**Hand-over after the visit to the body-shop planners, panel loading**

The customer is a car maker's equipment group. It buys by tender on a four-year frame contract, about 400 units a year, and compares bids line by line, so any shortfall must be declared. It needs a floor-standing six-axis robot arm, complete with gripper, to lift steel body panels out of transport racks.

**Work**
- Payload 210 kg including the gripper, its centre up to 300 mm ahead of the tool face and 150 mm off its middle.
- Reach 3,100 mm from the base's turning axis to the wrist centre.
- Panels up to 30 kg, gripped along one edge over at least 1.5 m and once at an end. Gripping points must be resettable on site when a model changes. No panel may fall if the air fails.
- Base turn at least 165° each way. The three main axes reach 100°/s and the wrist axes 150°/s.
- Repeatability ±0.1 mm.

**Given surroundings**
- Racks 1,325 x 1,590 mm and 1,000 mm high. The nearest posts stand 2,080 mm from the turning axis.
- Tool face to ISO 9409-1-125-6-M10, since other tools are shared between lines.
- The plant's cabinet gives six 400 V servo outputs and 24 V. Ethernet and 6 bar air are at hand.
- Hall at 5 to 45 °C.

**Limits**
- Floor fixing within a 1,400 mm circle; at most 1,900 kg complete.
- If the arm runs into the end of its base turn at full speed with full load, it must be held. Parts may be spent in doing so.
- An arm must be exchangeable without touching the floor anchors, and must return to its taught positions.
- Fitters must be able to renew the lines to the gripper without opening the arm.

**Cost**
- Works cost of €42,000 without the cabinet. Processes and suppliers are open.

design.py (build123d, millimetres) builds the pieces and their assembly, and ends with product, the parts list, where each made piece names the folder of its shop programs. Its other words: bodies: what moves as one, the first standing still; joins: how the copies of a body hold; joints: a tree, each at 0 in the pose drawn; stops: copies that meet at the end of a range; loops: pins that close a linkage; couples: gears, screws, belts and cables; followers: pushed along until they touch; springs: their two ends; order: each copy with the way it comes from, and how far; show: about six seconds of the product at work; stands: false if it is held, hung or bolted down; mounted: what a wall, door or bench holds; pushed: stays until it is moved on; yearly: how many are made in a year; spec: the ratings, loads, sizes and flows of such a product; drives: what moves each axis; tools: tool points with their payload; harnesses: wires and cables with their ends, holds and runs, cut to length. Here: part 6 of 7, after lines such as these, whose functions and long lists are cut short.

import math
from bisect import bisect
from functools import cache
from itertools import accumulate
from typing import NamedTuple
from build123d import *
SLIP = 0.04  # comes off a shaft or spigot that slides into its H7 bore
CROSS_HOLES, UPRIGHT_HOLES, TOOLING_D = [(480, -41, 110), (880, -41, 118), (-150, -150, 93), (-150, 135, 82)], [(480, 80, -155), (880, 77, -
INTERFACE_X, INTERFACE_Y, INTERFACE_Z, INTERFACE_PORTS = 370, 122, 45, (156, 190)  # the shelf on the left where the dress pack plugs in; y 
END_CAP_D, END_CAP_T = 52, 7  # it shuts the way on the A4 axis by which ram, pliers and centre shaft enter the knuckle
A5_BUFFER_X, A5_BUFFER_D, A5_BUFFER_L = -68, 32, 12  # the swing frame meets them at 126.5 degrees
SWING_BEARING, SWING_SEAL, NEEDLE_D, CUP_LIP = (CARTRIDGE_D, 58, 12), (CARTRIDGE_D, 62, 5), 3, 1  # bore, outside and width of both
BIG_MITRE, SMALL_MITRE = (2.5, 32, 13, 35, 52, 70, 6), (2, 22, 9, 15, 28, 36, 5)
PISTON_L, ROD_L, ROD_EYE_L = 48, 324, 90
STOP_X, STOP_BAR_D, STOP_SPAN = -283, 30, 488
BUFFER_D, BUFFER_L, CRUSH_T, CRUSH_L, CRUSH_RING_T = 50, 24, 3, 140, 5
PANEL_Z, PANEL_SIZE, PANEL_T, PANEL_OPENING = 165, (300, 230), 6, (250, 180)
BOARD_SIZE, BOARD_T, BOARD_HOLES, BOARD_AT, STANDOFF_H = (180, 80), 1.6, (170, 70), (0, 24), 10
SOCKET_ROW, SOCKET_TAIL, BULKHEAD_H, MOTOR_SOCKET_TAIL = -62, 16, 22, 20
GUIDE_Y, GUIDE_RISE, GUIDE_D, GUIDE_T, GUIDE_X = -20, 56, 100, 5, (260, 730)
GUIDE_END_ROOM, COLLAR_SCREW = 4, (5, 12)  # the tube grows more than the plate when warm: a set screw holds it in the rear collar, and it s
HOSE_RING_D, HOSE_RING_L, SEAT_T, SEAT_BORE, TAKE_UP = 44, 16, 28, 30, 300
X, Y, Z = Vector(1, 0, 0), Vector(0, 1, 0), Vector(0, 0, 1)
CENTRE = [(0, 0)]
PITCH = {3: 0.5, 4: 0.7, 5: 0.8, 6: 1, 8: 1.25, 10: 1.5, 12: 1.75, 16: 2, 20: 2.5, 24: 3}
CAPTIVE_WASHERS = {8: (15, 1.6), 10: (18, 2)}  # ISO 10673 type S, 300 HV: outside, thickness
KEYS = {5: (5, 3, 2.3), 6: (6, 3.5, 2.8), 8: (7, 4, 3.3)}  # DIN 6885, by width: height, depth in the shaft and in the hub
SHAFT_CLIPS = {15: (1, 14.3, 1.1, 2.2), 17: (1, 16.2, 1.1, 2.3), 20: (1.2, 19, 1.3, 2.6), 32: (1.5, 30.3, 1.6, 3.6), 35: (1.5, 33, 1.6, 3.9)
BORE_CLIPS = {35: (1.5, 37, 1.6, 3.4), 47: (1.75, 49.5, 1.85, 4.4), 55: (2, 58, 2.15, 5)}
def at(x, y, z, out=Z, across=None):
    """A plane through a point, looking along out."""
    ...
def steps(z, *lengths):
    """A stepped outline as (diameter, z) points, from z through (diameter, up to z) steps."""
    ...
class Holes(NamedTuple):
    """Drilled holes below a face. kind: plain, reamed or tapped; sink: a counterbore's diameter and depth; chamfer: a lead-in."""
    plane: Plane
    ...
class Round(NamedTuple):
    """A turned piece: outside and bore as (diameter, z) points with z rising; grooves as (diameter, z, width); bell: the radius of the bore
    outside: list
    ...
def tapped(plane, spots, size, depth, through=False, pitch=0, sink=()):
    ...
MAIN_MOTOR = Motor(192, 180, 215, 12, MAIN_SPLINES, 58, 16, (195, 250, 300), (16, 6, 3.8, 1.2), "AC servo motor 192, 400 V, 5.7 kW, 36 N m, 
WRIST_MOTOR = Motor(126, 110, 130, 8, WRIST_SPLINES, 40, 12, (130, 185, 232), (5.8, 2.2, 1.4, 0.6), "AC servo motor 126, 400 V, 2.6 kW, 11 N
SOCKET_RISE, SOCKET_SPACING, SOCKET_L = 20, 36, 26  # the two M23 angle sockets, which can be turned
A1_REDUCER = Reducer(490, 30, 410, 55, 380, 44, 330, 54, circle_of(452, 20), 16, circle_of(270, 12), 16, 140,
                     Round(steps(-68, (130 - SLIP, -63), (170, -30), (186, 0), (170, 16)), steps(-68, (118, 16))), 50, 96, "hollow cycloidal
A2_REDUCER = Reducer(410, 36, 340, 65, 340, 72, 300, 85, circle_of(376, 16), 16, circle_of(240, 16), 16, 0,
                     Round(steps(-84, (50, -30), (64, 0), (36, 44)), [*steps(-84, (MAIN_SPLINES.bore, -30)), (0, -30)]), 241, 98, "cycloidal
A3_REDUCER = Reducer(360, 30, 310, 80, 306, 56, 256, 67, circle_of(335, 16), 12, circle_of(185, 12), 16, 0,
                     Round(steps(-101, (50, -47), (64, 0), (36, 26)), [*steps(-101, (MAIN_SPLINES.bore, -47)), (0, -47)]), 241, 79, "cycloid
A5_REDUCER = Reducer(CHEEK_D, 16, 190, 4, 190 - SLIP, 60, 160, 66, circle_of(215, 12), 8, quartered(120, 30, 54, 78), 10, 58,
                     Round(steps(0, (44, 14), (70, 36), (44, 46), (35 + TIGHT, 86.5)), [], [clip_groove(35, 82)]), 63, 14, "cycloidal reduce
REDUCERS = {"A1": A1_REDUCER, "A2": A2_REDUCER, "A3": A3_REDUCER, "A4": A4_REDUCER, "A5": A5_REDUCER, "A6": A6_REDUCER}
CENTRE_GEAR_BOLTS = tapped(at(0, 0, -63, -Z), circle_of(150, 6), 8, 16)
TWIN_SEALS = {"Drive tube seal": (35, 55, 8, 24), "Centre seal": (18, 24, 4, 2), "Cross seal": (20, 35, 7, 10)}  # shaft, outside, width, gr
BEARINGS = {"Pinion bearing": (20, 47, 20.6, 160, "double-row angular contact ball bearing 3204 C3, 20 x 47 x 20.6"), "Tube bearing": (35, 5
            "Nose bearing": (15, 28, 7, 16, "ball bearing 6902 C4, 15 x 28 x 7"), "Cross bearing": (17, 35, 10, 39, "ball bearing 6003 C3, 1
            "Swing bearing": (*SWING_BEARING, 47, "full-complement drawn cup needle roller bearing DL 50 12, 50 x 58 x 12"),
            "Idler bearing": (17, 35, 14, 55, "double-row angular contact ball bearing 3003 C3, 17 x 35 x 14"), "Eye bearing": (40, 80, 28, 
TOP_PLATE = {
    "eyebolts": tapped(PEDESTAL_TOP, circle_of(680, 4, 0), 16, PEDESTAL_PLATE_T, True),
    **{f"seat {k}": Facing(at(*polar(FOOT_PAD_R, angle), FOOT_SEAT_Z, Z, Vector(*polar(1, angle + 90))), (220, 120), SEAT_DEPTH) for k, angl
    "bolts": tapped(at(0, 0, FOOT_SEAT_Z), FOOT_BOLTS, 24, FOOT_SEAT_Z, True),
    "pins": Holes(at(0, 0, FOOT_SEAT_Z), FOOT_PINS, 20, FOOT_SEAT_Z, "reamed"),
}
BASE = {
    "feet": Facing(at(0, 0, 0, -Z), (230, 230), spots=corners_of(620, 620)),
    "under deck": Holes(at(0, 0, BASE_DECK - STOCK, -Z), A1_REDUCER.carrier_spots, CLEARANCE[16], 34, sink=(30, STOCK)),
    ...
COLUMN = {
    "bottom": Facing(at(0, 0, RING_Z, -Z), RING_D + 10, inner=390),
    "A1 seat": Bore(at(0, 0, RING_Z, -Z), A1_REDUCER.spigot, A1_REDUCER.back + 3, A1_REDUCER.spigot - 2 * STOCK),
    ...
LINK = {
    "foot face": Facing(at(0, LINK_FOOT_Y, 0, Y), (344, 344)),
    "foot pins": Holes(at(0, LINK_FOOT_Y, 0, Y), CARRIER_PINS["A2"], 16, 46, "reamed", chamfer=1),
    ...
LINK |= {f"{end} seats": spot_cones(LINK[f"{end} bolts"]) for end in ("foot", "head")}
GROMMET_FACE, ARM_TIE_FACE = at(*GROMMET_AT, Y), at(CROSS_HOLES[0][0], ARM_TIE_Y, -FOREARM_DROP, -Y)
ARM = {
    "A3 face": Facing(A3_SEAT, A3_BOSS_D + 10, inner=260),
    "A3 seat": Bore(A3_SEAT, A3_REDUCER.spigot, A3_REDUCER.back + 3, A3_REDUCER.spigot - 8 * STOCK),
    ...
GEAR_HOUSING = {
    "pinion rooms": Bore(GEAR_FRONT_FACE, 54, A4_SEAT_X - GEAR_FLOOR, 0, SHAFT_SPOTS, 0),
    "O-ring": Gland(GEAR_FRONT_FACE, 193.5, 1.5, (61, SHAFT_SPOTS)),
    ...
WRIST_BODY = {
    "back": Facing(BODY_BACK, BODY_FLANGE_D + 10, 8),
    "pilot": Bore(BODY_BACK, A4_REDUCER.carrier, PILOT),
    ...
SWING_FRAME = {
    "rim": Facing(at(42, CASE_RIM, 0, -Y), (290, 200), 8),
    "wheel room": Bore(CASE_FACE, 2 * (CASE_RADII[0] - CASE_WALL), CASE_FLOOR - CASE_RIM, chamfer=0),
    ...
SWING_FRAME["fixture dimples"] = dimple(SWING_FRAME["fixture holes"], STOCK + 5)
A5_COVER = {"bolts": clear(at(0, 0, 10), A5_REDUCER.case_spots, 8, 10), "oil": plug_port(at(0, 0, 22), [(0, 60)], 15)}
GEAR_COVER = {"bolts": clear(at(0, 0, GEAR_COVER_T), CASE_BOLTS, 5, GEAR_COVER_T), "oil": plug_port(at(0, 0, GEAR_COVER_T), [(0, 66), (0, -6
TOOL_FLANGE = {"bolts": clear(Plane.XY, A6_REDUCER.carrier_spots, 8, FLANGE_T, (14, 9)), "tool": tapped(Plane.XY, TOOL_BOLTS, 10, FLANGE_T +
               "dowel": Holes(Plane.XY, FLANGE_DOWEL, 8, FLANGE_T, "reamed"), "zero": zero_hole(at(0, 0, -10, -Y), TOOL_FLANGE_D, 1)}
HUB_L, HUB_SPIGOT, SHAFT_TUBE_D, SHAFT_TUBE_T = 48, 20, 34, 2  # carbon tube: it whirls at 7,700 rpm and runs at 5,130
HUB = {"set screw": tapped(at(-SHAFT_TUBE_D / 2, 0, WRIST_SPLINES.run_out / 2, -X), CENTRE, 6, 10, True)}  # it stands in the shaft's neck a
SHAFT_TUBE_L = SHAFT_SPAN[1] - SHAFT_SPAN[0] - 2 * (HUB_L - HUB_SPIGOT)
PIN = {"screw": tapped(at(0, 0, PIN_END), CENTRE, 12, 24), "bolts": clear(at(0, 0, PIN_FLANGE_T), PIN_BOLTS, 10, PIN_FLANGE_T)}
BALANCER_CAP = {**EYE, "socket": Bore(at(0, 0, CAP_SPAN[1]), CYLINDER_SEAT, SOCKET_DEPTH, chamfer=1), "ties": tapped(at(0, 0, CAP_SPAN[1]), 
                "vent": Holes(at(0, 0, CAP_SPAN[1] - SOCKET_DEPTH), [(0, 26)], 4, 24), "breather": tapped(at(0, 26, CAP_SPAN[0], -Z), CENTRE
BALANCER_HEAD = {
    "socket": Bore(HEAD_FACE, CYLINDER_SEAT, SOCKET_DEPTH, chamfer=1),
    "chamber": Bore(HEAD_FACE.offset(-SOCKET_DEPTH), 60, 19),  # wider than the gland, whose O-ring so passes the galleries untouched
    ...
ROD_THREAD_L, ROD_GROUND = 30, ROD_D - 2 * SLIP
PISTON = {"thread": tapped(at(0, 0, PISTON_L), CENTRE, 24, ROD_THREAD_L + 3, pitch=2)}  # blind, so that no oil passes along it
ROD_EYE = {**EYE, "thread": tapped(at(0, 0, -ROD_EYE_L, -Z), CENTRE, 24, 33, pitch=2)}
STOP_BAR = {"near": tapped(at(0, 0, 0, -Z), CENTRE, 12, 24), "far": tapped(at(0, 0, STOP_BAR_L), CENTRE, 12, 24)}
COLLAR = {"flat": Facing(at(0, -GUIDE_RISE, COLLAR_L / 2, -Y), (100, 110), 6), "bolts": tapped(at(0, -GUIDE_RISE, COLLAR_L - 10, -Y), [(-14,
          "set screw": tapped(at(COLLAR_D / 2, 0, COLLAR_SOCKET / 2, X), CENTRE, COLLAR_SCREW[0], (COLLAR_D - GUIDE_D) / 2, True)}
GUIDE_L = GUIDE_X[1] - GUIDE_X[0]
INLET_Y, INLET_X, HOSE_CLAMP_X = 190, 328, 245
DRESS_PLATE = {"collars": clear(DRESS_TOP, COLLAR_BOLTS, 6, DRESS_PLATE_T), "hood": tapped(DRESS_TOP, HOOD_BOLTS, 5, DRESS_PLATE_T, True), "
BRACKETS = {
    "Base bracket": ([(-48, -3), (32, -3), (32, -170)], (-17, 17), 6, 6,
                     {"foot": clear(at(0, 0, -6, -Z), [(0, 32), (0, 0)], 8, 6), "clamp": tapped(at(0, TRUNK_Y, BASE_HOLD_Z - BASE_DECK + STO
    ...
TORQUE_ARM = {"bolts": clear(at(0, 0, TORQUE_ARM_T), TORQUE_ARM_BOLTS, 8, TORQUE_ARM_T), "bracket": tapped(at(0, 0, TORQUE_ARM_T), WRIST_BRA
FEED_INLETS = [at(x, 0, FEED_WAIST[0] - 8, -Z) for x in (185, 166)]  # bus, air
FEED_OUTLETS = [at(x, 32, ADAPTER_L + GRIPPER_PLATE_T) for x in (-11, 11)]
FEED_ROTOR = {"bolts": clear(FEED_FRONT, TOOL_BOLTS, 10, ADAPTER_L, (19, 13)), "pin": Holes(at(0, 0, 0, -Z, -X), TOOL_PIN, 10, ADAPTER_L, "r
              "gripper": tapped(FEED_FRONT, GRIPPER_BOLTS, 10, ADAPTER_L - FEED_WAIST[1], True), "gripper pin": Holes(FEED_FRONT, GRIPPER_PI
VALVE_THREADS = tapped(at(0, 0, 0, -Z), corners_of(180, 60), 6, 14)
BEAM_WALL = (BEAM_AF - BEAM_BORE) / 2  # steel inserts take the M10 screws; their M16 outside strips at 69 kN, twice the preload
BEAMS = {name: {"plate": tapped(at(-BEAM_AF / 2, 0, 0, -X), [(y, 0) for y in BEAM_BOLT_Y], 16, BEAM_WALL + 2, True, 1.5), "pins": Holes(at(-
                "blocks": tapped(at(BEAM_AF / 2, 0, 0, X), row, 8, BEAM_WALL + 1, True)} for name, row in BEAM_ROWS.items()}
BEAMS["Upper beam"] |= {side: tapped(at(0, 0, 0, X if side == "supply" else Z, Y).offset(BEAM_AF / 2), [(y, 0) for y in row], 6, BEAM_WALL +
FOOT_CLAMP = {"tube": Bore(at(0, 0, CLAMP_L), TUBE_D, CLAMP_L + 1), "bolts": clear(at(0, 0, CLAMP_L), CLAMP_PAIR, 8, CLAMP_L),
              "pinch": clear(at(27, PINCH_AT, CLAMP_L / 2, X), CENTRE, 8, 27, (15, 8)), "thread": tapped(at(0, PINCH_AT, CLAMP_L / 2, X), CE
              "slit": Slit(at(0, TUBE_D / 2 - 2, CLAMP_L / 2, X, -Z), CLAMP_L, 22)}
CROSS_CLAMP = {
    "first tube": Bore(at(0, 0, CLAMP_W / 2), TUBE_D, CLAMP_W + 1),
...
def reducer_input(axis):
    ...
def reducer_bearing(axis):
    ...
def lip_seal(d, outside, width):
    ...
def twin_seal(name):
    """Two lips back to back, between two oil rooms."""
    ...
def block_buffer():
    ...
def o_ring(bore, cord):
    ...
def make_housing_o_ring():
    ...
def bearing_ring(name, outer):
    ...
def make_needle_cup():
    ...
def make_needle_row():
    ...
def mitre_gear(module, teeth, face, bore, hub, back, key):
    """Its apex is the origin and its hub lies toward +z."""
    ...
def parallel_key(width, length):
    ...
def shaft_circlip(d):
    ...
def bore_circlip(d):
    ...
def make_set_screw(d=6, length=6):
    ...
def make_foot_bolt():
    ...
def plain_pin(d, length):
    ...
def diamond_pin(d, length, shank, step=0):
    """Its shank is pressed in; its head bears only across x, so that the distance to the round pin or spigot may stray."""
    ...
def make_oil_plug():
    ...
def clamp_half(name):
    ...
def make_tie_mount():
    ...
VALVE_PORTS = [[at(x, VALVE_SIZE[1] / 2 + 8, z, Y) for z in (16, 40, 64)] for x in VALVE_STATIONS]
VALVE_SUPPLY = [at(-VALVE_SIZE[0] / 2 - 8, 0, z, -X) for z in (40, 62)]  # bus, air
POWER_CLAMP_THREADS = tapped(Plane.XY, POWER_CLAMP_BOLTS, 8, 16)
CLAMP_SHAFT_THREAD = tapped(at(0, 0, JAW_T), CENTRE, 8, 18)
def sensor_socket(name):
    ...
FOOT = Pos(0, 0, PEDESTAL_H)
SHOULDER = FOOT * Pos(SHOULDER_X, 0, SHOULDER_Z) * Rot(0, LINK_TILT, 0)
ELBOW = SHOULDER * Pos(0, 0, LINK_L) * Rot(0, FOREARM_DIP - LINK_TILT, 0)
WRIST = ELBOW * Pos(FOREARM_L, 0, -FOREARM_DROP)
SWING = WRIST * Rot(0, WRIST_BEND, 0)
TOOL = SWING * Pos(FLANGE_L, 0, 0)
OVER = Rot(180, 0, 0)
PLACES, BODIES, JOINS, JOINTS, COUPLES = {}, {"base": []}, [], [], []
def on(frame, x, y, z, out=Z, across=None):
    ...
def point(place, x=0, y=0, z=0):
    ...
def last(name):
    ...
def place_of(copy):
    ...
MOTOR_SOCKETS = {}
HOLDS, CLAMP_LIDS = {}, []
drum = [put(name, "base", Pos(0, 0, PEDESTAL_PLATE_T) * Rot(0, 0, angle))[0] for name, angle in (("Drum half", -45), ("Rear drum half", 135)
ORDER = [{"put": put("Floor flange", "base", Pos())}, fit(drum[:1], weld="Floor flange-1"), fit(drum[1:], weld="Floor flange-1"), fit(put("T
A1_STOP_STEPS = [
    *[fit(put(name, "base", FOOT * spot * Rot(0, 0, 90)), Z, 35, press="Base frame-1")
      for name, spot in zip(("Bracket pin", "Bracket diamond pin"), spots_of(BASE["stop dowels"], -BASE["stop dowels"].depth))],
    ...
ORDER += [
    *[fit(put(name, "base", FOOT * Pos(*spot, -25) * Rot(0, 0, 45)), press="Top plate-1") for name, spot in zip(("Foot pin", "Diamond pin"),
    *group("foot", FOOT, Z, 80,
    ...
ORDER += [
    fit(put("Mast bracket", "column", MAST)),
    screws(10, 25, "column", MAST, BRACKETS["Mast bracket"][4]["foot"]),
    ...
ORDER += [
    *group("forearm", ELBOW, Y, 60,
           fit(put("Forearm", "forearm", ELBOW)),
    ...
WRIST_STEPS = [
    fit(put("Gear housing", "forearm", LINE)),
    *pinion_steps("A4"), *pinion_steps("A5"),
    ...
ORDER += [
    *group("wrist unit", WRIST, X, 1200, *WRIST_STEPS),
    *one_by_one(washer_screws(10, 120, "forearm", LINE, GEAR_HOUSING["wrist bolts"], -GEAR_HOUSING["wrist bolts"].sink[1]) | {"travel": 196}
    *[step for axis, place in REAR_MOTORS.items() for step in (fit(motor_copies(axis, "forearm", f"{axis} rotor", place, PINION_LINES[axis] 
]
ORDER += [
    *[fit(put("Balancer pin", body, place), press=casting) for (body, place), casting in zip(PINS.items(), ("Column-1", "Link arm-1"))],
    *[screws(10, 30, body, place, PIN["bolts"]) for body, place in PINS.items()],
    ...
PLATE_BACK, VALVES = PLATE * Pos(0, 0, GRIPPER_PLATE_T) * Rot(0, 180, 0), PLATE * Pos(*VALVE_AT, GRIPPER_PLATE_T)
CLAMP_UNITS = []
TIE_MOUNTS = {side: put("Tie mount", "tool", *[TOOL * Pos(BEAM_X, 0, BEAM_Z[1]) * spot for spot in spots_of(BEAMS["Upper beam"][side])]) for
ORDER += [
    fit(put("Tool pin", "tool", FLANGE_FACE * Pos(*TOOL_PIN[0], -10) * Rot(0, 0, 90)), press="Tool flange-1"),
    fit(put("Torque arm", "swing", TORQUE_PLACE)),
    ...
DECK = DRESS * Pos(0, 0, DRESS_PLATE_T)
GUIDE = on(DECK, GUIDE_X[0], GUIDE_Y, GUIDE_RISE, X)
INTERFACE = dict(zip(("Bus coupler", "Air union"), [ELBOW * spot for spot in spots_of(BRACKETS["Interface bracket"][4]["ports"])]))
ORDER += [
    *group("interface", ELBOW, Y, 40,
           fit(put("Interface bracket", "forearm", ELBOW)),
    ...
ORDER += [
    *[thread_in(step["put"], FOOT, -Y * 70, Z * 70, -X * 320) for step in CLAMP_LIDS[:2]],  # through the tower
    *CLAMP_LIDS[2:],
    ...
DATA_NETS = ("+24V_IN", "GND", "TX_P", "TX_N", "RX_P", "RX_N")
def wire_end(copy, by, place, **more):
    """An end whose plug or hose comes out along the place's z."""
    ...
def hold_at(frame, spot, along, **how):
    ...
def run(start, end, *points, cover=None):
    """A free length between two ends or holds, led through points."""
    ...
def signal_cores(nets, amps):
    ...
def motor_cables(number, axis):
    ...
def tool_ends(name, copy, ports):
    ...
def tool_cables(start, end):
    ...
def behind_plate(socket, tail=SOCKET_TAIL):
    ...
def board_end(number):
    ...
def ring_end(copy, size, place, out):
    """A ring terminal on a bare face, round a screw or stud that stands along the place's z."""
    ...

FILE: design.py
FREE_LENGTHS = {
    "motor socket > base": 280, **{f"{axis} board > base": 240 for axis in REDUCERS},
    "mast > A1 power": 435, "mast > A1 resolver": 425, "mast > A2 resolver": 755, "mast > link low": 1040, "board > data socket": 170, "arm > A3 power": 795,
    "arm > A3 resolver": 700, "arm > A4 power": 435, "arm > A4 resolver": 455, "arm > A5 power": 400, "arm > A5 resolver": 385,
    "plate bus > base": 280, "plate air > base": 290, "rotor bus > supply tie 1": 300, "supply tie 1 > valve bus": 265, "rotor air > supply tie 1": 335,
    "supply tie 1 > valve air": 300, "clamp 1 open port > left tie 1": 515, "left tie 1 > left tie 2": 290, "clamp 1 shut port > left tie 1": 515,
    "clamp 1 sensor port > left tie 1": 525, "clamp 2 open port > left tie 1": 560, "clamp 2 shut port > left tie 1": 560, "clamp 2 sensor port > left tie 1": 570,
    "camera-1 port > left tie 1": 650, "distance sensor-1 port > left tie 1": 615, "left tie 1 > distance sensor-1": 195, "left tie 2 > clamp 1 open": 530,
    "left tie 2 > clamp 1 shut": 540, "left tie 2 > clamp 1 sensor": 545, "left tie 2 > clamp 2 open": 415, "left tie 2 > clamp 2 shut": 450, "left tie 2 > clamp 2 sensor": 480,
    "left tie 2 > camera-1": 350, "clamp 3 open port > right tie 1": 425, "right tie 1 > right tie 2": 290, "right tie 1 > clamp 3 open": 665,
    "clamp 3 shut port > right tie 1": 425, "right tie 1 > clamp 3 shut": 690, "clamp 3 sensor port > right tie 1": 440, "right tie 1 > clamp 3 sensor": 705,
    "clamp 4 open port > right tie 1": 385, "clamp 4 shut port > right tie 1": 380, "clamp 4 sensor port > right tie 1": 395, "clamp 5 open port > right tie 1": 475,
    "clamp 5 shut port > right tie 1": 375, "clamp 5 sensor port > right tie 1": 355, "camera-2 port > right tie 1": 480, "right tie 1 > camera-2": 265,
    "right tie 2 > clamp 4 open": 415, "right tie 2 > clamp 4 shut": 455, "right tie 2 > clamp 4 sensor": 480,
    "link low > link high": 100, "right tie 2 > clamp 5 open": 825, "right tie 2 > clamp 5 shut": 840,
    "right tie 2 > clamp 5 sensor": 855, "frame earth > base": 205, "link low > link earth": 210, "arm > M6": 995,
    "mast > A2 power": 770, "link high > arm": 1210, "M6 > A6 power": 210, "M6 > A6 resolver": 155, "stud > frame": 300,
    "base > mast": 860, "arm > side": 600, "side > lower bus": 135, "side > lower air": 175, "upper bus > fork": 73, "upper air > fork": 113,
    "fork > dress": 185, "dress > seat": 700, "seat > wrist": 1590, "wrist > ring bus": 78, "wrist > ring air": 120,
}


def interface_ends(name, place):
    """The plugs on one side of the forearm's bus coupler and air union."""
    return {f"{name} {use}": wire_end(f"{piece}-1", by, seat * place) for (piece, seat), use, by in zip(INTERFACE.items(), ("bus", "air"), ("M12 8", "fitting"))}


BASE_EARTHS = [FOOT * spot for spot in spots_of(BASE["earth"], -2)]
ARM_HARNESS = {
    "name": "Arm harness", "after": HOLDS["side"]["by"],
    "ends": {"motor socket": wire_end("Connector plate-1", "heavy-duty", behind_plate("motor", MOTOR_SOCKET_TAIL), drawn="Motor socket-1", amps=40, mm2=4),
             "frame earth": ring_end("Base frame-1", 8, BASE_EARTHS[1], -X), "link earth": ring_end("Link arm-1", 6, SHOULDER * LINK["earth"].plane.location, -Y),
             "plate bus": wire_end("Connector plate-1", "M12 8", behind_plate("tool"), drawn="Tool socket-1"),
             "plate air": wire_end(last("Air union"), "fitting", behind_plate("air")),
             **{f"{axis} board": board_end(k) for k, axis in enumerate(REDUCERS, 1)},
             **{f"{axis} {use}": wire_end(socket, plug, on(place_of(socket), SOCKET_L, 0, SOCKET_RISE - 1, X), keyed="axis label and cut length")
                for axis, sockets in MOTOR_SOCKETS.items() for socket, use, plug in zip(sockets, ("power", "resolver"), ("M23 6", "M23 12"))},
             **interface_ends("lower", Pos(0, 0, -SOCKET_TAIL) * OVER)},
    "holds": {**{name: HOLDS[name] for name in ("base", "mast", "link low", "link high", "arm", "side")},
              "M6": hold_at(place_of("Push mount-1"), (0, 0, 15), X, tie="Push mount-1", after="Push mount-1")},

    "runs": [run("motor socket", "base", cover="ties"), *[run(end, "base") for end in ("plate bus", "plate air", "frame earth", *[f"{axis} board" for axis in REDUCERS])],
             run("base", "mast", point(FOOT, -46, 0, 106), point(FOOT, 0, 0, 220), cover="grey braid"),
             *[run("mast", f"A1 {use}", point(FOOT, -10, 40, z)) for use, z in (("power", 880), ("resolver", 900))],
             *[run("mast", f"A2 {use}", point(FOOT, 30, 30, 890), point(FOOT, 150, y, 930)) for use, y in (("power", 100), ("resolver", 130))],
             run("mast", "link low", point(FOOT, 20, -20, 950), point(FOOT, 200, -40, 1060), point(SHOULDER, -30, -120, 330), cover="grey braid"),
             run("link low", "link high", cover="grey braid"), run("link low", "link earth"),
             run("link high", "arm", point(SHOULDER, -40, -150, 790), point(SHOULDER, -300, -170, 960), point(ELBOW, -190, -150, -240), cover="grey braid"),
             *[run("arm", f"A3 {use}", point(ELBOW, -140, 230, -228)) for use in ("power", "resolver")],
             *[run("arm", f"{axis} {use}", point(ELBOW, -170, 150, -200), point(ELBOW, -230, 150, z)) for axis, z in (("A4", -90), ("A5", -230)) for use in ("power", "resolver")],
             run("arm", "M6", point(ELBOW, -90, 190, -220), point(ELBOW, 120, 250, -150), point(ELBOW * GROMMET_FACE.location, z=30), point(ELBOW * GROMMET_FACE.location, z=-40), point(ELBOW, 320, 40, -60)),
             run("M6", "A6 power"), run("M6", "A6 resolver"),
             run("arm", "side", point(ELBOW, -60, 190, -240), point(ELBOW, 140, 175, -160), cover="grey conduit 17"),
             *[run("side", f"lower {use}") for use in ("bus", "air")]],
    "cables": [*[cable for number, axis in enumerate(REDUCERS) for cable in motor_cables(number, axis)], *tool_cables("plate", "lower")],
    "wires": [["PE", "frame earth.1", "link earth.1", "4 mm2 green-yellow flex"]],
}
DRESS_HARNESS = {  # the wearing length: it unplugs at both ends, and comes out once the hood and two clamps are open
    "name": "Dress lines", "after": HOLDS["dress"]["by"],
    "ends": interface_ends("upper", Pos(0, 0, BULKHEAD_H)) | tool_ends("ring", "Feed-through ring-1", FEED_INLETS),
    "holds": {"fork": hold_at(ELBOW, (INTERFACE_X, sum(INTERFACE_PORTS) / 2, INTERFACE_Z + 130), Z), "dress": HOLDS["dress"], "wrist": HOLDS["wrist"],
              "seat": hold_at(GUIDE, (0, 0, HOSE_RING_L / 2), Z, by="Hose ring-1", after="Hose ring-1")},
    "runs": [*[run(f"upper {use}", "fork") for use in ("bus", "air")],
             run("fork", "dress", cover="grey conduit 17"),
             run("dress", "seat", point(DECK, 70, INLET_Y - 5, 25), point(DECK, -25, 85, 40), point(DECK, 70, GUIDE_Y, GUIDE_RISE), cover="grey conduit 17"),
             run("seat", "wrist", point(GUIDE, z=GUIDE_L + 120), point(WRIST, -330, 150, 240), point(SWING, -80, 200, 20), cover="grey conduit 17"),
             *[run("wrist", f"ring {use}") for use in ("bus", "air")]],
    "cables": tool_cables("upper", "ring"),
}
DATA_HARNESS = {
    "name": "Data lead", "after": last("Lock nut M12"),
    "ends": {"board": board_end(7), "data socket": wire_end("Connector plate-1", "M23 6", behind_plate("data"), drawn="Data socket-1")},
    "runs": [run("board", "data socket", cover="twisted")],
    "wires": [[net, f"board.{pin}", f"data socket.{pin}", f"AWG24 {colour}", amps] for net, pin, _, colour, amps in signal_cores(DATA_NETS, 0.3)],
}
EARTH_HARNESS = {
    "name": "Earth lead", "after": ARM_HARNESS["after"],
    "ends": {"stud": ring_end("Earth stud-1", 8, behind_plate("earth", PANEL_T), -Y), "frame": ring_end("Base frame-1", 8, BASE_EARTHS[0], -X)},
    "runs": [run("stud", "frame")],
    "wires": [["PE", "stud.1", "frame.1", "10 mm2 green-yellow flex"]],
}


def ties_of(side, bundle):
    """Ties round a bundle of that diameter, on the mounts of the upper beam."""
    return {f"{side} tie {k}": hold_at(place_of(mount), (0, 0, 8 + bundle / 2), X, tie=mount) for k, mount in enumerate(TIE_MOUNTS[side], 1)}


def tool_loom(side, clamps, sensors):
    """Hoses and sensor leads from the valve terminal. clamps: unit -> station, tie; sensors: copy -> port, tie."""
    lines = [(f"clamp {unit} {use}", f"Power clamp-{unit}", on(CLAMP_UNITS[unit - 1], x, top, -27, Y), port, tie)
             for unit, (station, tie) in clamps.items() for use, (x, top), port in zip(("open", "shut", "sensor"), (*CLAMP_PORTS, CLAMP_SOCKET), VALVE_PORTS[station])]
    lines += [(copy.lower(), copy, place_of(copy) * sensor_socket(copy.rpartition("-")[0]).location, VALVE_PORTS[HUB_STATION][port], tie) for copy, (port, tie) in sensors.items()]
    holds, ends, cables = ties_of(side, 18), {}, []
    runs = [run(*holds, cover="ties")]
    for line, copy, place, port, tie in lines:
        source, (plug, cable) = f"{line} port", LOOM_LINES["hose" if line.endswith(("open", "shut")) else "camera" if copy.startswith("Camera") else "sensor"]
        ends |= {source: wire_end("Valve terminal-1", plug, VALVES * port.location, keyed="number on lead and port"), line: wire_end(copy, plug, place)}
        runs += [run(source, f"{side} tie 1"), run(f"{side} tie {tie}", line, *DETOURS.get(copy, ()))]
        cables.append({**cable, "from": source, "to": line})
    return {"name": f"{side} tool loom".capitalize(), "ends": ends, "holds": holds, "runs": runs, "cables": cables}


LOOM_LINES = {"hose": ("fitting", {"kind": "white PU hose", "d": 6}), "sensor": ("M8 4", {"kind": "grey M8 sensor cable", "d": 4.5, "amps": 0.5}),
              "camera": ("M12 8", {"kind": "grey screened Cat6 cable", "d": 5.8, "amps": 0.3})}
HUB_STATION, DETOURS = 2, {"Power clamp-5": [point(TOOL, 100, 930, 370), point(TOOL, 200, 1220, 480)]}
SUPPLY_HARNESS = {
    "name": "Valve supply",
    "ends": tool_ends("rotor", "Feed-through rotor-1", FEED_OUTLETS) | tool_ends("valve", "Valve terminal-1", VALVE_SUPPLY),
    "holds": ties_of("supply", 12),
    "runs": [way for use in ("bus", "air") for way in (run(f"rotor {use}", "supply tie 1", point(TOOL, 175, -10, 100)), run("supply tie 1", f"valve {use}", point(TOOL, 155, -240, 245)))],
    "cables": tool_cables("rotor", "valve"),
}
HARNESSES = [ARM_HARNESS, DRESS_HARNESS, DATA_HARNESS, EARTH_HARNESS, SUPPLY_HARNESS,
             tool_loom("left", {1: (0, 2), 2: (1, 2)}, {"Camera-1": (0, 2), "Distance sensor-1": (1, 1)}),
             tool_loom("right", {3: (3, 1), 4: (4, 2), 5: (5, 2)}, {"Camera-2": (2, 1)})]

# ================================================================ the list of pieces
S235, S355, C45, GEAR_STEEL, IRON = "mild steel S235", "structural steel S355", "steel C45", "alloy steel 42CrMo4", "ductile iron"
ALUMINIUM, EXTRUDED, ACETAL = "aluminium 6061-T6", "aluminium 6063-T6", "acetal (POM)"
WHITE, DARK, BRIGHT = "#dfe6e5 paint", "#2b2b2b plastic", "aluminium"
FEED_THROUGH = "rotary feed-through for ISO 9409-1-125, one air way, a slip ring for 100 Mbit/s Ethernet with its screen, and four 24 V tracks"
POWER_CLAMP = "pneumatic clamping cylinder 40 mm with toggle head, 6 bar, 120 N m, with position sensor"


def threads_of(*features):
    return [{"male": False, "d": hole.d, "pitch": hole.pitch, "from": point(spot, z=-hole.sink[1] if hole.sink else 0), "to": point(spot, z=-hole.depth)}
            for hole in features if isinstance(hole, Holes) and hole.kind == "tapped" for spot in spots_of(hole)]


def male(d, pitch, start, end):
    return {"male": True, "d": d, "pitch": pitch, "from": [0, 0, start], "to": [0, 0, end]}


def made(name, material, finish, features=None, threads=()):
    threads = [*threads, *threads_of(*(features or {}).values())]
    return {name: {"folder": name.lower().replace(" ", "_"), "material": material, "finish": finish, **({"threads": threads} if threads else {})}}


def bought(name, material=None, finish=None, grams=None, threads=None, **more):
    entry = {"bought": name, "material": material, "finish": finish, "grams": grams, "threads": threads, **more}
    return {word: value for word, value in entry.items() if value}


PIECES = {
    **made("Drum half", S235, WHITE),
    **made("Rear drum half", S235, WHITE),
    **made("Floor flange", S235, WHITE),
    **made("Top plate", S235, "#5a5a5a paint", TOP_PLATE),
    **made("Stop bar", GEAR_STEEL, "zinc steel", STOP_BAR),
    **made("Stop dog", C45, "zinc steel"),
    **made("Stop bracket", GEAR_STEEL, WHITE),
    **made("Crush tube", S355, WHITE),
    **made("Crush ring", C45, "zinc steel"),
    **made("Base frame", IRON, WHITE, BASE),
    **made("Cable tube", S355, "steel"),
    **made("Tube liner", ACETAL, "white plastic"),
    **made("Column", IRON, WHITE, COLUMN),
    **made("Centre gear", GEAR_STEEL, "steel"),
    **made("Base bracket", S355, "zinc steel", BRACKETS["Base bracket"][4]),
    **made("A1 pinion", GEAR_STEEL, "steel"),
    **made("Pinion washer", GEAR_STEEL, "blackened steel"),
    **made("Mast bracket", S355, WHITE, BRACKETS["Mast bracket"][4]),
    **made("Seal carrier", S355, "steel"),
    **made("Cone washer", GEAR_STEEL, "blackened steel"),
    **made("Link arm", IRON, WHITE, LINK),
    **made("Forearm", "aluminium A356", WHITE, ARM),  # heat treated to T6 before it is machined
    **made("Foot cover", ALUMINIUM, WHITE),
    **made("Link cap", ALUMINIUM, WHITE),
    **made("A3 sleeve", C45, "steel"),
    **made("A3 shaft", GEAR_STEEL, "steel"),
    **made("Gear housing", ALUMINIUM, WHITE, GEAR_HOUSING),
    **made("A4 pinion", GEAR_STEEL, "steel"),
    **made("A5 pinion", GEAR_STEEL, "steel"),
    **made("Drive hub", S355, "steel", HUB),
    **made("A6 sleeve", S355, "steel", HUB),
    **made("Motor spacer", ALUMINIUM, BRIGHT),
    **made("Idler pin", GEAR_STEEL, "steel"),
    **made("Wrist body", IRON, WHITE, WRIST_BODY),
    **made("Drive tube", GEAR_STEEL, "steel"),
    **made("Mitre spacer", S355, "steel"),
    **made("Centre shaft", GEAR_STEEL, "steel"),
    **made("Swing frame", IRON, WHITE, SWING_FRAME),
    **made("A5 cover", ALUMINIUM, WHITE, A5_COVER),
    **made("Cross shaft", GEAR_STEEL, "steel"),
    **made("Cartridge", "case-hardening steel 16MnCr5", "steel"),
    **made("Transfer wheel", GEAR_STEEL, "steel"),
    **made("Transfer pinion", GEAR_STEEL, "steel"),
    **made("Cover gasket", "rubber NBR", "black rubber"),
    **made("Gear cover", ALUMINIUM, WHITE, GEAR_COVER),
    **made("Tool flange", GEAR_STEEL, "blackened steel", TOOL_FLANGE),
    **made("A4 wheel", GEAR_STEEL, "steel"),
    **made("A5 wheel", GEAR_STEEL, "steel"),
    **made("Balancer pin", GEAR_STEEL, "steel", PIN),
    **made("Balancer cap", C45, WHITE, BALANCER_CAP),
    **made("Balancer barrel", S355, WHITE),
    **made("Piston", IRON, "steel", PISTON),
    **made("Piston rod", GEAR_STEEL, "chrome", threads=[male(24, 2, -4, -ROD_THREAD_L), male(24, 2, ROD_L + 4, ROD_L + ROD_THREAD_L)]),
    **made("Balancer head", C45, WHITE, BALANCER_HEAD),
    **made("Rod gland", "phosphor bronze", "bronze"),
    **made("Rod eye", C45, WHITE, ROD_EYE),
    **made("Pin cap", ALUMINIUM, WHITE),
    **made("Torque arm", S235, WHITE, TORQUE_ARM),
    **made("Wrist bracket", S355, WHITE, BRACKETS["Wrist bracket"][4]),
    **made("Gripper plate", ALUMINIUM, BRIGHT),
    **made("Lower beam", EXTRUDED, BRIGHT, BEAMS["Lower beam"]),
    **made("Upper beam", EXTRUDED, BRIGHT, BEAMS["Upper beam"]),
    **made("Foot clamp", ALUMINIUM, BRIGHT, FOOT_CLAMP),
    **made("Stem", EXTRUDED, BRIGHT),
    **made("Saddle clamp", ALUMINIUM, BRIGHT),
    **made("Fixed jaw", ALUMINIUM, BRIGHT, FIXED_JAW),
    **made("Swing jaw", ALUMINIUM, BRIGHT, SWING_JAW),
    **made("Outrigger", EXTRUDED, BRIGHT),
    **made("Rest pad", ACETAL, "white plastic"),
    **made("Strut", EXTRUDED, BRIGHT),
    **made("Cross clamp", ALUMINIUM, BRIGHT, CROSS_CLAMP),
    **made("Short strut", EXTRUDED, BRIGHT),
    **made("Interface bracket", S355, WHITE, BRACKETS["Interface bracket"][4]),
    **made("Dress post", ALUMINIUM, BRIGHT),
    **made("Guide tube", "HDPE", DARK),
    **made("Guide collar", ACETAL, DARK, COLLAR),
    **made("Spring seat", ACETAL, DARK),
    **made("Return spring", "spring steel", "blackened steel"),
    **made("Hose outlet", ACETAL, DARK),
    **made("Dress plate", ALUMINIUM, WHITE, DRESS_PLATE),
    **made("Hatch cover", ALUMINIUM, WHITE),
    **made("Hatch gasket", "rubber NBR", "black rubber"),
    **made("Box gasket", "rubber NBR", "black rubber"),
    **made("Board box", ALUMINIUM, BRIGHT),
    **made("Dress hood", "ABS", DARK),
    **made("Connector plate", ALUMINIUM, WHITE, PANEL),
    **made("Resolver board", "FR4", "green plastic"),
    "Stop buffer": bought("hollow polyurethane spring 50 x 30 x 24", "TPU", "black rubber", 36),
    "Foot pin": bought("ISO2338 20x50"),
    "Diamond pin": bought("diamond locating pin 20 x 50, hardened", C45, "steel", 100),
    "Bracket pin": bought("hardened dowel pin ISO 8734 20 x 60, tolerance m6", "bearing steel 100Cr6", "steel", 148),
    "Bracket diamond pin": bought("diamond locating pin 20 x 60, hardened", "bearing steel 100Cr6", "steel", 112),
    "Housing pin": bought("diamond locating pin 8 x 20, hardened", C45, "steel", 6),
    "Flange pin": bought("diamond locating pin 8 x 20, hardened", C45, "steel", 6),
    "Beam pin": bought("ISO2338 10x30"),
    "Beam diamond pin": bought("diamond locating pin, head 10 x 10, shank 12 x 12, hardened", C45, "steel", 14),
    "End cap": bought("rubber-cased sealing cap 52 x 7", "rubber NBR", "light grey rubber", 20),
    "Rod wiper": bought("press-in wiper 36 x 44 x 4/7, polyurethane", "TPU", "black rubber", 6),
    "Guide ring": bought("slit piston guide ring 63 x 58 x 9.5, bronze-filled PTFE", "PTFE", "brown plastic", 14),
    "Breather": bought("sintered bronze breather filter M5", "brass C360", "brass", 3, [male(5, 0.8, 0, -5)]),
    "Board socket": bought("screened M12 socket for boards, 8 pins, M12x1 thread, with captive O-ring, IP67", "brass C360", "nickel", 14, [male(12, 1, BOARD_SOCKET_H, BOARD_SOCKET_L)]),
    "Lock nut M12": bought("thin panel nut M12x1, hexagon 14, 2.5 thick, brass", "brass C360", "nickel", 1.2, threads_of(tapped(at(0, 0, 2.5), CENTRE, 12, 2.5, True, 1))),
    "Oil plug": bought("screw plug DIN908 M16x1.5, steel, hexagon socket 8, with captive seal", S235, "zinc steel", 22, [male(16, 1.5, 0, -12)]),
    "Trunk clamp half": bought("cable clamp DIN 3015, 38 mm, one half", "PP", "black plastic", 35),
    "Foot bolt": bought("ISO4017 M24x60"),
    "Tube seal": bought("rotary shaft seal 110 x 130 x 12, type A, FKM", "rubber FKM", "black rubber", 70),
    "Input seal": bought("rotary shaft seal 50 x 72 x 8, type A, FKM", "rubber FKM", "black rubber", 30),
    **{name: bought("polyurethane block buffer 80 x 50 x 40 on a steel base, two holes for M8", "TPU", finish, 320) for name, finish in (("Block buffer", "#e4e2d6 plastic"), ("Black block buffer", "black rubber"))},
    **{name: bought("rotary shaft seal {} x {} x {}, two opposed lips, FKM".format(*size), "rubber FKM", "black rubber", grams) for name, (*size, grams) in TWIN_SEALS.items()},
    "Carrier diamond pin": bought("diamond locating pin 16 x 40, hardened", C45, "steel", 50),
    "Thread insert": bought("key-locking thread insert M10, outside M16x1.5, 12 long, steel", C45, "zinc steel", 11, [male(16, 1.5, BEAM_WALL, 0), *threads_of(tapped(at(0, 0, BEAM_WALL), CENTRE, 10, BEAM_WALL, True))]),
    "Bus coupler": bought("M12 bulkhead coupler, Y-coded, 8 pins, M16x1.5 thread", "brass C360", "nickel", 35, [male(16, 1.5, 0, -16)]),
    "Carrier pin": bought("ISO2338 16x40"),
    "Arm clamp half": bought("cable clamp DIN 3015, 30 mm, one half", "PP", "black plastic", 35),
    "Push mount": bought("cable tie mount with barbed stem and sealing disc for a 6 mm hole", "PA6", "white plastic", 2),
    "Expander plug": bought("ball expander sealing plug for a 6 mm hole, 6.5 long, stainless", "stainless steel 304", "steel", 1.4),
    "Pinion seal": bought("rotary shaft seal 20 x 47 x 7, type A, FKM", "rubber FKM", "black rubber", 18),
    "Shaft tube": bought("wound carbon fibre drive shaft tube 34 x 30, lengthwise modulus 130 GPa at least, cut to length", "carbon fibre", "black plastic", 340),
    "Set screw": bought("ISO4026 M6x6"),
    "Collar screw": bought("ISO4026 M{}x{}".format(*COLLAR_SCREW)),
    "Housing O-ring": bought("O-ring 202 x 1.5, nitrile, laid in its shaped groove", "rubber NBR", "black rubber", 1.5),
    "Big mitre gear": bought("bevel gear 1:1, module 2.5, 32 teeth, bore 35 with keyway, hardened and ground", GEAR_STEEL, "steel", 480),
    "Small mitre gear": bought("bevel gear 1:1, module 2, 22 teeth, bore 15 with keyway, hardened and ground", GEAR_STEEL, "steel", 85),
    "Swing seal": bought("rotary shaft seal {} x {} x {}, type A, FKM".format(*SWING_SEAL), "rubber FKM", "black rubber", 11),
    "A5 buffer": bought("polyurethane buffer disc 32 x 12", "TPU", "#e4e2d6 plastic", 12),
    "Piston seal": bought("hydraulic piston seal 63 x 52 x 6, polyurethane, 400 bar", "TPU", "blue rubber", 7),
    "Rod seal": bought("compact polyurethane seal for a 36 mm rod in a 46 x 8 groove, 400 bar", "TPU", "blue rubber", 5),
    "Tie rod": bought("ROD M12x360 class 10.9"),
    "Tie nut": bought("ISO4032 M12x1.75 class 10"),
    "Bonded seal": bought("bonded seal M18, 18.7 x 26 x 1.5, nitrile, 400 bar", "zinc steel", "zinc steel", 2),
    "Accumulator": bought("diaphragm accumulator 0.75 l, 330 bar, nitrogen", S355, WHITE, 3600, [male(18, 1.5, 0, 16)]),
    "Filling coupling": bought("hydraulic test coupling M16x1.5 with check valve, cap and captive seal, 630 bar", S235, "zinc steel", 80, [male(16, 1.5, 0, -12)]),
    "Pressure gauge": bought("pressure gauge 50 mm, 400 bar, back entry M16x1.5 with captive seal", "stainless steel 304", "black paint", 150, [male(16, 1.5, 0, -12)]),
    "Rupture plug": bought("rupture disc plug M16x1.5 with captive seal, 300 bar", S235, "zinc steel", 25, [male(16, 1.5, 0, -12)]),
    "Tie mount": bought("cable tie mount with M6 stud", "PA6", "white plastic", 2, [male(6, 1, 0, -10)]),
    "Tool pin": bought("diamond locating pin 10 x 20, hardened", C45, "steel", 10),
    "Hose clamp half": bought("cable clamp DIN 3015, 23 mm, one half", "PP", "black plastic", 35),
    "Feed-through rotor": bought(FEED_THROUGH, ALUMINIUM, BRIGHT, 3700, threads_of(FEED_ROTOR["gripper"])),
    "Feed-through ring": bought(FEED_THROUGH, ALUMINIUM, BRIGHT, 1750),
    "Valve terminal": bought("valve terminal, five 5/2 valves, eight inputs, Ethernet fieldbus node, switch with two M12 PoE ports, 24 V 10 W", ALUMINIUM, BRIGHT, 3200, threads_of(VALVE_THREADS)),
    "Power clamp": bought(POWER_CLAMP, ALUMINIUM, BRIGHT, 1500, threads_of(POWER_CLAMP_THREADS)),
    "Clamp shaft": bought(POWER_CLAMP, C45, "steel", 230, threads_of(CLAMP_SHAFT_THREAD)),
    "Jaw pad": bought("rubber buffer 25 x 20 with M6 stud", "rubber NBR", "light grey rubber", 18, [male(6, 1, 0, -12)]),
    "Jaw washer": bought("large washer ISO 7093 M8", S235, "zinc steel", 6),
    "Spring pin": bought("coiled spring pin ISO 8750 5 x 40", "spring steel", "steel", 4),
    "Camera": bought("3D camera that finds the pose on board, Ethernet with PoE 12 W, M12 X-coded socket", ALUMINIUM, "#c01018 paint", 1900, threads_of(SENSOR_BOLTS)),
    "Tube plug": bought("ribbed end plug for tube 40 x 4", "HDPE", "white plastic", 7),
    "Distance sensor": bought("laser distance sensor, 24 V 2 W, M8 socket", ALUMINIUM, "#c01018 paint", 300, threads_of(SENSOR_BOLTS)),
    "Hose ring": bought("split ring with inner ribs for corrugated conduit 17", "PA6", "black plastic", 20),
    "Grommet": bought("slit cable grommet for a 40 mm hole, bore 13", "rubber NBR", "black rubber", 30),
    "Motor socket": bought("heavy-duty panel socket 24B, six modules of power and brake contacts, 830 V 40 A", "aluminium A380", "grey paint", 450),
    "Data socket": bought("M23 panel socket, 6 pins, M20x1.5 thread", "brass C360", "nickel", 60, [male(20, 1.5, 0, -16)]),
    "Tool socket": bought("M12 panel socket, Y-coded, 8 pins, M16x1.5 thread", "brass C360", "nickel", 25, [male(16, 1.5, 0, -16)]),
    "Air union": bought("push-in bulkhead union for 8 mm hose, M16x1.5", "brass C360", "nickel", 30, [male(16, 1.5, 0, -16)]),
    "Earth stud": bought("earth stud M8 with collar", "brass C360", "brass", 20, [male(8, 1.25, 0, -16)]),
    "Lock nut M20": bought("thin panel nut M20x1.5, hexagon 24, 3 thick, brass", "brass C360", "nickel", 5, threads_of(tapped(at(0, 0, 3), CENTRE, 20, 3, True, 1.5))),
    "Lock nut M16": bought("thin panel nut M16x1.5, hexagon 19, 2.8 thick, brass", "brass C360", "nickel", 3, threads_of(tapped(at(0, 0, 2.8), CENTRE, 16, 2.8, True, 1.5))),
    "Earth nut": bought("ISO4032 M8"),
    "Standoff": bought("male-female hexagon standoff M3 x 10 + 6, 5.5 across flats, brass", "brass C360", "brass", 2, [male(3, 0.5, -0.75, -6), *threads_of(tapped(at(0, 0, STANDOFF_H), CENTRE, 3, 6))]),
    "Panel rack": bought("the car plant's transport rack for body panels, on its floor guides", S235, "#6a6a6a paint", 180000, prop=True),
}
for size, motor in (("Main", MAIN_MOTOR), ("Wrist", WRIST_MOTOR)):
    for part, kg in zip(("stator", "rotor", "brake", "resolver"), motor.kg):
        turns = part == "rotor"
        PIECES[f"{size} motor {part}"] = bought(motor.name, C45 if turns else ALUMINIUM, "steel" if turns else "#262626 paint", 1000 * kg, threads_of(MOTOR_END_THREAD) if turns and motor is MAIN_MOTOR else None)
    PIECES[f"{size} motor socket"] = bought(motor.name, "zinc", "nickel", 70)
for axis, unit in REDUCERS.items():
    grams = 1000 * unit.kg
    PIECES[f"{axis} reducer case"] = bought(unit.name, GEAR_STEEL, WHITE, round(0.36 * grams))
    PIECES[f"{axis} reducer carrier"] = bought(unit.name, GEAR_STEEL, "steel", round(0.54 * grams), threads_of(carrier_bolts(axis)))
    PIECES[f"{axis} reducer input"] = bought(unit.name, GEAR_STEEL, "steel", None, threads_of(CENTRE_GEAR_BOLTS) if unit is A1_REDUCER else None)
    PIECES[f"{axis} main bearing"] = bought(unit.name, "bearing steel 100Cr6", "steel")
    PIECES[f"{axis} output seal"] = bought(unit.name, "rubber FKM", "black rubber", round(unit.carrier / 3))
    if o_ring_z(unit):
        PIECES[f"{axis} O-ring"] = bought(unit.name, "rubber FKM", "black rubber", round(unit.spigot / 35))
for name, (*_, grams, sold_as) in BEARINGS.items():
    for ring, share in (("inner", 0.4), ("outer", 0.6)):
        PIECES[f"{name} {ring} ring"] = bought(sold_as, "bearing steel 100Cr6", "steel", round(share * grams))
for name in PLACES:
    kind, _, size = name.rpartition(" ")
    if kind == "Cap screw":
        PIECES[name] = bought(f"ISO4762 {size}", finish="zinc steel")
    elif kind == "Washer screw":
        d, length = map(int, size[1:].split("x"))
        PIECES[name] = bought(f"hexagon socket screw with captive washer, ISO 10644 {size} S, class 10.9", GEAR_STEEL, "zinc steel", None, [male(d, PITCH[d], 0, CAPTIVE_WASHERS[d][1] - length)])
    elif kind == "O-ring":
        PIECES[name] = bought(f"ORING {size}", "rubber NBR")
    elif kind == "Key":
        width, length = map(int, size.split("x"))
        PIECES[name] = bought(f"parallel key DIN6885 A {width} x {KEYS[width][0]} x {length}, steel C45", C45, "steel")
    elif kind in ("Shaft circlip", "Bore circlip"):
        standard, (thickness, groove, width, _) = (471, SHAFT_CLIPS[int(size)]) if kind == "Shaft circlip" else (472, BORE_CLIPS[int(size)])
        PIECES[name] = bought(f"{kind.lower()} DIN {standard} {size} x {thickness}, groove {groove} x {width}", "spring steel", "blackened spring steel")

if __name__ == "__main__":
    assembly = Compound(children=[
        PLACES["Drum half"][0] * make_drum_half(),  # Drum half-1
        PLACES["Rear drum half"][0] * make_rear_drum_half(),  # Rear drum half-1
        PLACES["Floor flange"][0] * make_floor_flange(),  # Floor flange-1
        PLACES["Top plate"][0] * make_top_plate(),  # Top plate-1
        PLACES["Stop bar"][0] * make_stop_bar(),  # Stop bar-1
        PLACES["Stop dog"][0] * make_stop_dog(),  # Stop dog-1
        *[place * plain_tube(BUFFER_D, (BUFFER_D - STOP_BAR_D) / 2, BUFFER_L) for place in PLACES["Stop buffer"]],  # Stop buffer

        PLACES["Stop bracket"][0] * make_stop_bracket(),  # Stop bracket-1
        *[place * make_crush_tube() for place in PLACES["Crush tube"]],  # Crush tube
        *[place * make_crush_ring() for place in PLACES["Crush ring"]],  # Crush ring
        PLACES["Foot pin"][0] * plain_pin(20, 50),  # Foot pin-1
        PLACES["Diamond pin"][0] * diamond_pin(20, 50, 25),  # Diamond pin-1
        PLACES["Bracket pin"][0] * plain_pin(20, 60),  # Bracket pin-1
        PLACES["Bracket diamond pin"][0] * diamond_pin(20, 60, BASE["stop dowels"].depth),  # Bracket diamond pin-1
        PLACES["Base frame"][0] * make_base_frame(),  # Base frame-1
        PLACES["Cable tube"][0] * make_cable_tube(),  # Cable tube-1
        PLACES["Tube liner"][0] * make_tube_liner(),  # Tube liner-1
        PLACES["O-ring 106x2"][0] * o_ring(106, 2),  # O-ring 106x2-1
        PLACES["O-ring 170x2"][0] * o_ring(170, 2),  # O-ring 170x2-1
        *[place * make_oil_plug() for place in PLACES["Oil plug"]],  # Oil plug
        PLACES["Column"][0] * make_column(),  # Column-1
        PLACES["A1 reducer case"][0] * reducer_case("A1"),  # A1 reducer case-1
        PLACES["A1 reducer carrier"][0] * reducer_carrier("A1"),  # A1 reducer carrier-1
        PLACES["A1 reducer input"][0] * reducer_input("A1"),  # A1 reducer input-1
        *[place * reducer_bearing("A1") for place in PLACES["A1 main bearing"]],  # A1 main bearing
        PLACES["A1 output seal"][0] * lip_seal(A1_REDUCER.carrier - 1.4, A1_REDUCER.carrier + 12, 7),  # A1 output seal-1
        PLACES["A1 O-ring"][0] * o_ring(A1_REDUCER.spigot - 4, 2.5),  # A1 O-ring-1
        PLACES["Centre gear"][0] * make_centre_gear(),  # Centre gear-1
        PLACES["Base bracket"][0] * make_base_bracket(),  # Base bracket-1
        *[place * clamp_half("Trunk clamp half") for place in PLACES["Trunk clamp half"]],  # Trunk clamp half
        *[place * make_foot_bolt() for place in PLACES["Foot bolt"]],  # Foot bolt
        PLACES["Tube seal"][0] * lip_seal(110, 130, 12),  # Tube seal-1
        PLACES["O-ring 184x2"][0] * o_ring(184, 2),  # O-ring 184x2-1
        *[place * angle_socket() for place in PLACES["Main motor socket"]],  # Main motor socket
        *[place * stator(MAIN_MOTOR) for place in PLACES["Main motor stator"]],  # Main motor stator
        *[place * brake(MAIN_MOTOR) for place in PLACES["Main motor brake"]],  # Main motor brake
        *[place * resolver(MAIN_MOTOR) for place in PLACES["Main motor resolver"]],  # Main motor resolver
        *[place * rotor(MAIN_MOTOR) for place in PLACES["Main motor rotor"]],  # Main motor rotor
        PLACES["A1 pinion"][0] * make_a1_pinion(),  # A1 pinion-1
        PLACES["Pinion washer"][0] * make_pinion_washer(),  # Pinion washer-1
        PLACES["Mast bracket"][0] * make_mast_bracket(),  # Mast bracket-1
        *[place * lip_seal(50, 72, 8) for place in PLACES["Input seal"]],  # Input seal
        PLACES["Seal carrier"][0] * make_seal_carrier(),  # Seal carrier-1
        PLACES["O-ring 176x2.5"][0] * o_ring(176, 2.5),  # O-ring 176x2.5-1
        PLACES["A2 reducer case"][0] * reducer_case("A2"),  # A2 reducer case-1
        PLACES["A2 reducer carrier"][0] * reducer_carrier("A2"),  # A2 reducer carrier-1
        PLACES["A2 reducer input"][0] * reducer_input("A2"),  # A2 reducer input-1
        *[place * reducer_bearing("A2") for place in PLACES["A2 main bearing"]],  # A2 main bearing
        PLACES["A2 output seal"][0] * lip_seal(A2_REDUCER.carrier - 1.4, A2_REDUCER.carrier + 12, 7),  # A2 output seal-1
        PLACES["A2 O-ring"][0] * o_ring(A2_REDUCER.spigot - 4, 2.5),  # A2 O-ring-1
        *[place * plain_pin(16, 40) for place in PLACES["Carrier pin"]],  # Carrier pin
        *[place * diamond_pin(16, 40, 20) for place in PLACES["Carrier diamond pin"]],  # Carrier diamond pin
        *[place * make_cone_washer() for place in PLACES["Cone washer"]],  # Cone washer
        PLACES["Foot cover"][0] * make_foot_cover(),  # Foot cover-1
        *[place * block_buffer() for place in PLACES["Block buffer"]],  # Block buffer
        *[place * block_buffer() for place in PLACES["Black block buffer"]],  # Black block buffer
        PLACES["Link arm"][0] * make_link_arm(),  # Link arm-1
        *[place * clamp_half("Arm clamp half") for place in PLACES["Arm clamp half"]],  # Arm clamp half
        PLACES["Forearm"][0] * make_forearm(),  # Forearm-1
        PLACES["A3 reducer case"][0] * reducer_case("A3"),  # A3 reducer case-1
        PLACES["A3 reducer carrier"][0] * reducer_carrier("A3"),  # A3 reducer carrier-1
        PLACES["A3 reducer input"][0] * reducer_input("A3"),  # A3 reducer input-1
        *[place * reducer_bearing("A3") for place in PLACES["A3 main bearing"]],  # A3 main bearing
        PLACES["A3 output seal"][0] * lip_seal(A3_REDUCER.carrier - 1.4, A3_REDUCER.carrier + 12, 7),  # A3 output seal-1
        PLACES["A3 O-ring"][0] * o_ring(A3_REDUCER.spigot - 4, 2.5),  # A3 O-ring-1
        PLACES["Link cap"][0] * make_link_cap(),  # Link cap-1
        PLACES["A3 sleeve"][0] * make_a3_sleeve(),  # A3 sleeve-1
        PLACES["A3 shaft"][0] * make_a3_shaft(),  # A3 shaft-1
        PLACES["Push mount"][0] * make_tie_mount(),  # Push mount-1
        *[place * turned_piece(Round(steps(-6.5, (TOOLING_D + SLIP, 0)))) for place in PLACES["Expander plug"]],  # Expander plug
        PLACES["Gear housing"][0] * make_gear_housing(),  # Gear housing-1
        PLACES["Housing pin"][0] * diamond_pin(8, 20, 10),  # Housing pin-1
        *[place * bearing_ring("Pinion bearing", False) for place in PLACES["Pinion bearing inner ring"]],  # Pinion bearing inner ring
        *[place * bearing_ring("Pinion bearing", True) for place in PLACES["Pinion bearing outer ring"]],  # Pinion bearing outer ring
        *[place * bore_circlip(47) for place in PLACES["Bore circlip 47"]],  # Bore circlip 47
        PLACES["A4 pinion"][0] * make_a4_pinion(),  # A4 pinion-1
        *[place * shaft_circlip(20) for place in PLACES["Shaft circlip 20"]],  # Shaft circlip 20
        *[place * lip_seal(20, 47, 7) for place in PLACES["Pinion seal"]],  # Pinion seal
        PLACES["A5 pinion"][0] * make_a5_pinion(),  # A5 pinion-1
        *[place * plain_tube(SHAFT_TUBE_D, SHAFT_TUBE_T, SHAFT_TUBE_L) for place in PLACES["Shaft tube"]],  # Shaft tube
        *[place * make_drive_hub() for place in PLACES["Drive hub"]],  # Drive hub
        *[place * make_set_screw() for place in PLACES["Set screw"]],  # Set screw
        *[place * o_ring(111, 1.5) for place in PLACES["O-ring 111x1.5"]],  # O-ring 111x1.5
        PLACES["Motor spacer"][0] * make_motor_spacer(),  # Motor spacer-1
        PLACES["A6 sleeve"][0] * make_a6_sleeve(),  # A6 sleeve-1
        *[place * angle_socket() for place in PLACES["Wrist motor socket"]],  # Wrist motor socket
        *[place * stator(WRIST_MOTOR) for place in PLACES["Wrist motor stator"]],  # Wrist motor stator
        *[place * brake(WRIST_MOTOR) for place in PLACES["Wrist motor brake"]],  # Wrist motor brake
        *[place * resolver(WRIST_MOTOR) for place in PLACES["Wrist motor resolver"]],  # Wrist motor resolver
        *[place * rotor(WRIST_MOTOR) for place in PLACES["Wrist motor rotor"]],  # Wrist motor rotor
        PLACES["Housing O-ring"][0] * make_housing_o_ring(),  # Housing O-ring-1
        PLACES["Wrist body"][0] * make_wrist_body(),  # Wrist body-1
        PLACES["Drive tube"][0] * make_drive_tube(),  # Drive tube-1
        PLACES["Drive tube seal"][0] * twin_seal("Drive tube seal"),  # Drive tube seal-1
        PLACES["Centre seal"][0] * twin_seal("Centre seal"),  # Centre seal-1
        *[place * twin_seal("Cross seal") for place in PLACES["Cross seal"]],  # Cross seal
        *[place * bearing_ring("Tube bearing", False) for place in PLACES["Tube bearing inner ring"]],  # Tube bearing inner ring
        *[place * bearing_ring("Tube bearing", True) for place in PLACES["Tube bearing outer ring"]],  # Tube bearing outer ring
        PLACES["Mitre spacer"][0] * make_mitre_spacer(),  # Mitre spacer-1
        PLACES["Nose bearing inner ring"][0] * bearing_ring("Nose bearing", False),  # Nose bearing inner ring-1
        PLACES["Nose bearing outer ring"][0] * bearing_ring("Nose bearing", True),  # Nose bearing outer ring-1
        PLACES["Key 6x16"][0] * parallel_key(6, 16),  # Key 6x16-1
        PLACES["Key 8x28"][0] * parallel_key(8, 28),  # Key 8x28-1
        *[place * parallel_key(6, 20) for place in PLACES["Key 6x20"]],  # Key 6x20
        PLACES["Bore circlip 55"][0] * bore_circlip(55),  # Bore circlip 55-1
        *[place * mitre_gear(*BIG_MITRE) for place in PLACES["Big mitre gear"]],  # Big mitre gear
        *[place * shaft_circlip(35) for place in PLACES["Shaft circlip 35"]],  # Shaft circlip 35
        PLACES["Centre shaft"][0] * make_centre_shaft(),  # Centre shaft-1
        *[place * parallel_key(5, 14) for place in PLACES["Key 5x14"]],  # Key 5x14
        PLACES["End cap"][0] * turned_piece(Round(steps(0, (END_CAP_D + 0.3, END_CAP_T)), [*steps(0, (END_CAP_D - 5, END_CAP_T - 2)), (0, END_CAP_T - 2)])),  # End cap-1
        *[place * mitre_gear(*SMALL_MITRE) for place in PLACES["Small mitre gear"]],  # Small mitre gear
        *[place * shaft_circlip(15) for place in PLACES["Shaft circlip 15"]],  # Shaft circlip 15
        PLACES["Swing bearing inner ring"][0] * make_needle_row(),  # Swing bearing inner ring-1
        PLACES["Swing bearing outer ring"][0] * make_needle_cup(),  # Swing bearing outer ring-1
        PLACES["Swing seal"][0] * lip_seal(*SWING_SEAL),  # Swing seal-1
        PLACES["O-ring 66x2"][0] * o_ring(66, 2),  # O-ring 66x2-1
        PLACES["O-ring 134x2"][0] * o_ring(134, 2),  # O-ring 134x2-1
        *[place * plain_pin(A5_BUFFER_D - 0.1, A5_BUFFER_L) for place in PLACES["A5 buffer"]],  # A5 buffer
        PLACES["Swing frame"][0] * make_swing_frame(),  # Swing frame-1
        PLACES["A5 reducer case"][0] * reducer_case("A5"),  # A5 reducer case-1
        PLACES["A5 reducer carrier"][0] * reducer_carrier("A5"),  # A5 reducer carrier-1
        PLACES["A5 reducer input"][0] * reducer_input("A5"),  # A5 reducer input-1
        *[place * reducer_bearing("A5") for place in PLACES["A5 main bearing"]],  # A5 main bearing
        PLACES["A5 output seal"][0] * lip_seal(A5_REDUCER.carrier - 1.4, A5_REDUCER.carrier + 12, 7),  # A5 output seal-1
        PLACES["A5 O-ring"][0] * o_ring(A5_REDUCER.spigot - 4, 2.5),  # A5 O-ring-1
        PLACES["O-ring 190x2.5"][0] * o_ring(190, 2.5),  # O-ring 190x2.5-1
        PLACES["A5 cover"][0] * make_a5_cover(),  # A5 cover-1
        *[place * make_cross_shaft() for place in PLACES["Cross shaft"]],  # Cross shaft
        *[place * make_cartridge() for place in PLACES["Cartridge"]],  # Cartridge
        *[place * bearing_ring("Cross bearing", False) for place in PLACES["Cross bearing inner ring"]],  # Cross bearing inner ring
        *[place * bearing_ring("Cross bearing", True) for place in PLACES["Cross bearing outer ring"]],  # Cross bearing outer ring
        *[place * bore_circlip(35) for place in PLACES["Bore circlip 35"]],  # Bore circlip 35
        *[place * o_ring(46, 2) for place in PLACES["O-ring 46x2"]],  # O-ring 46x2
        PLACES["Transfer wheel"][0] * make_transfer_wheel(),  # Transfer wheel-1
        *[place * make_transfer_pinion() for place in PLACES["Transfer pinion"]],  # Transfer pinion
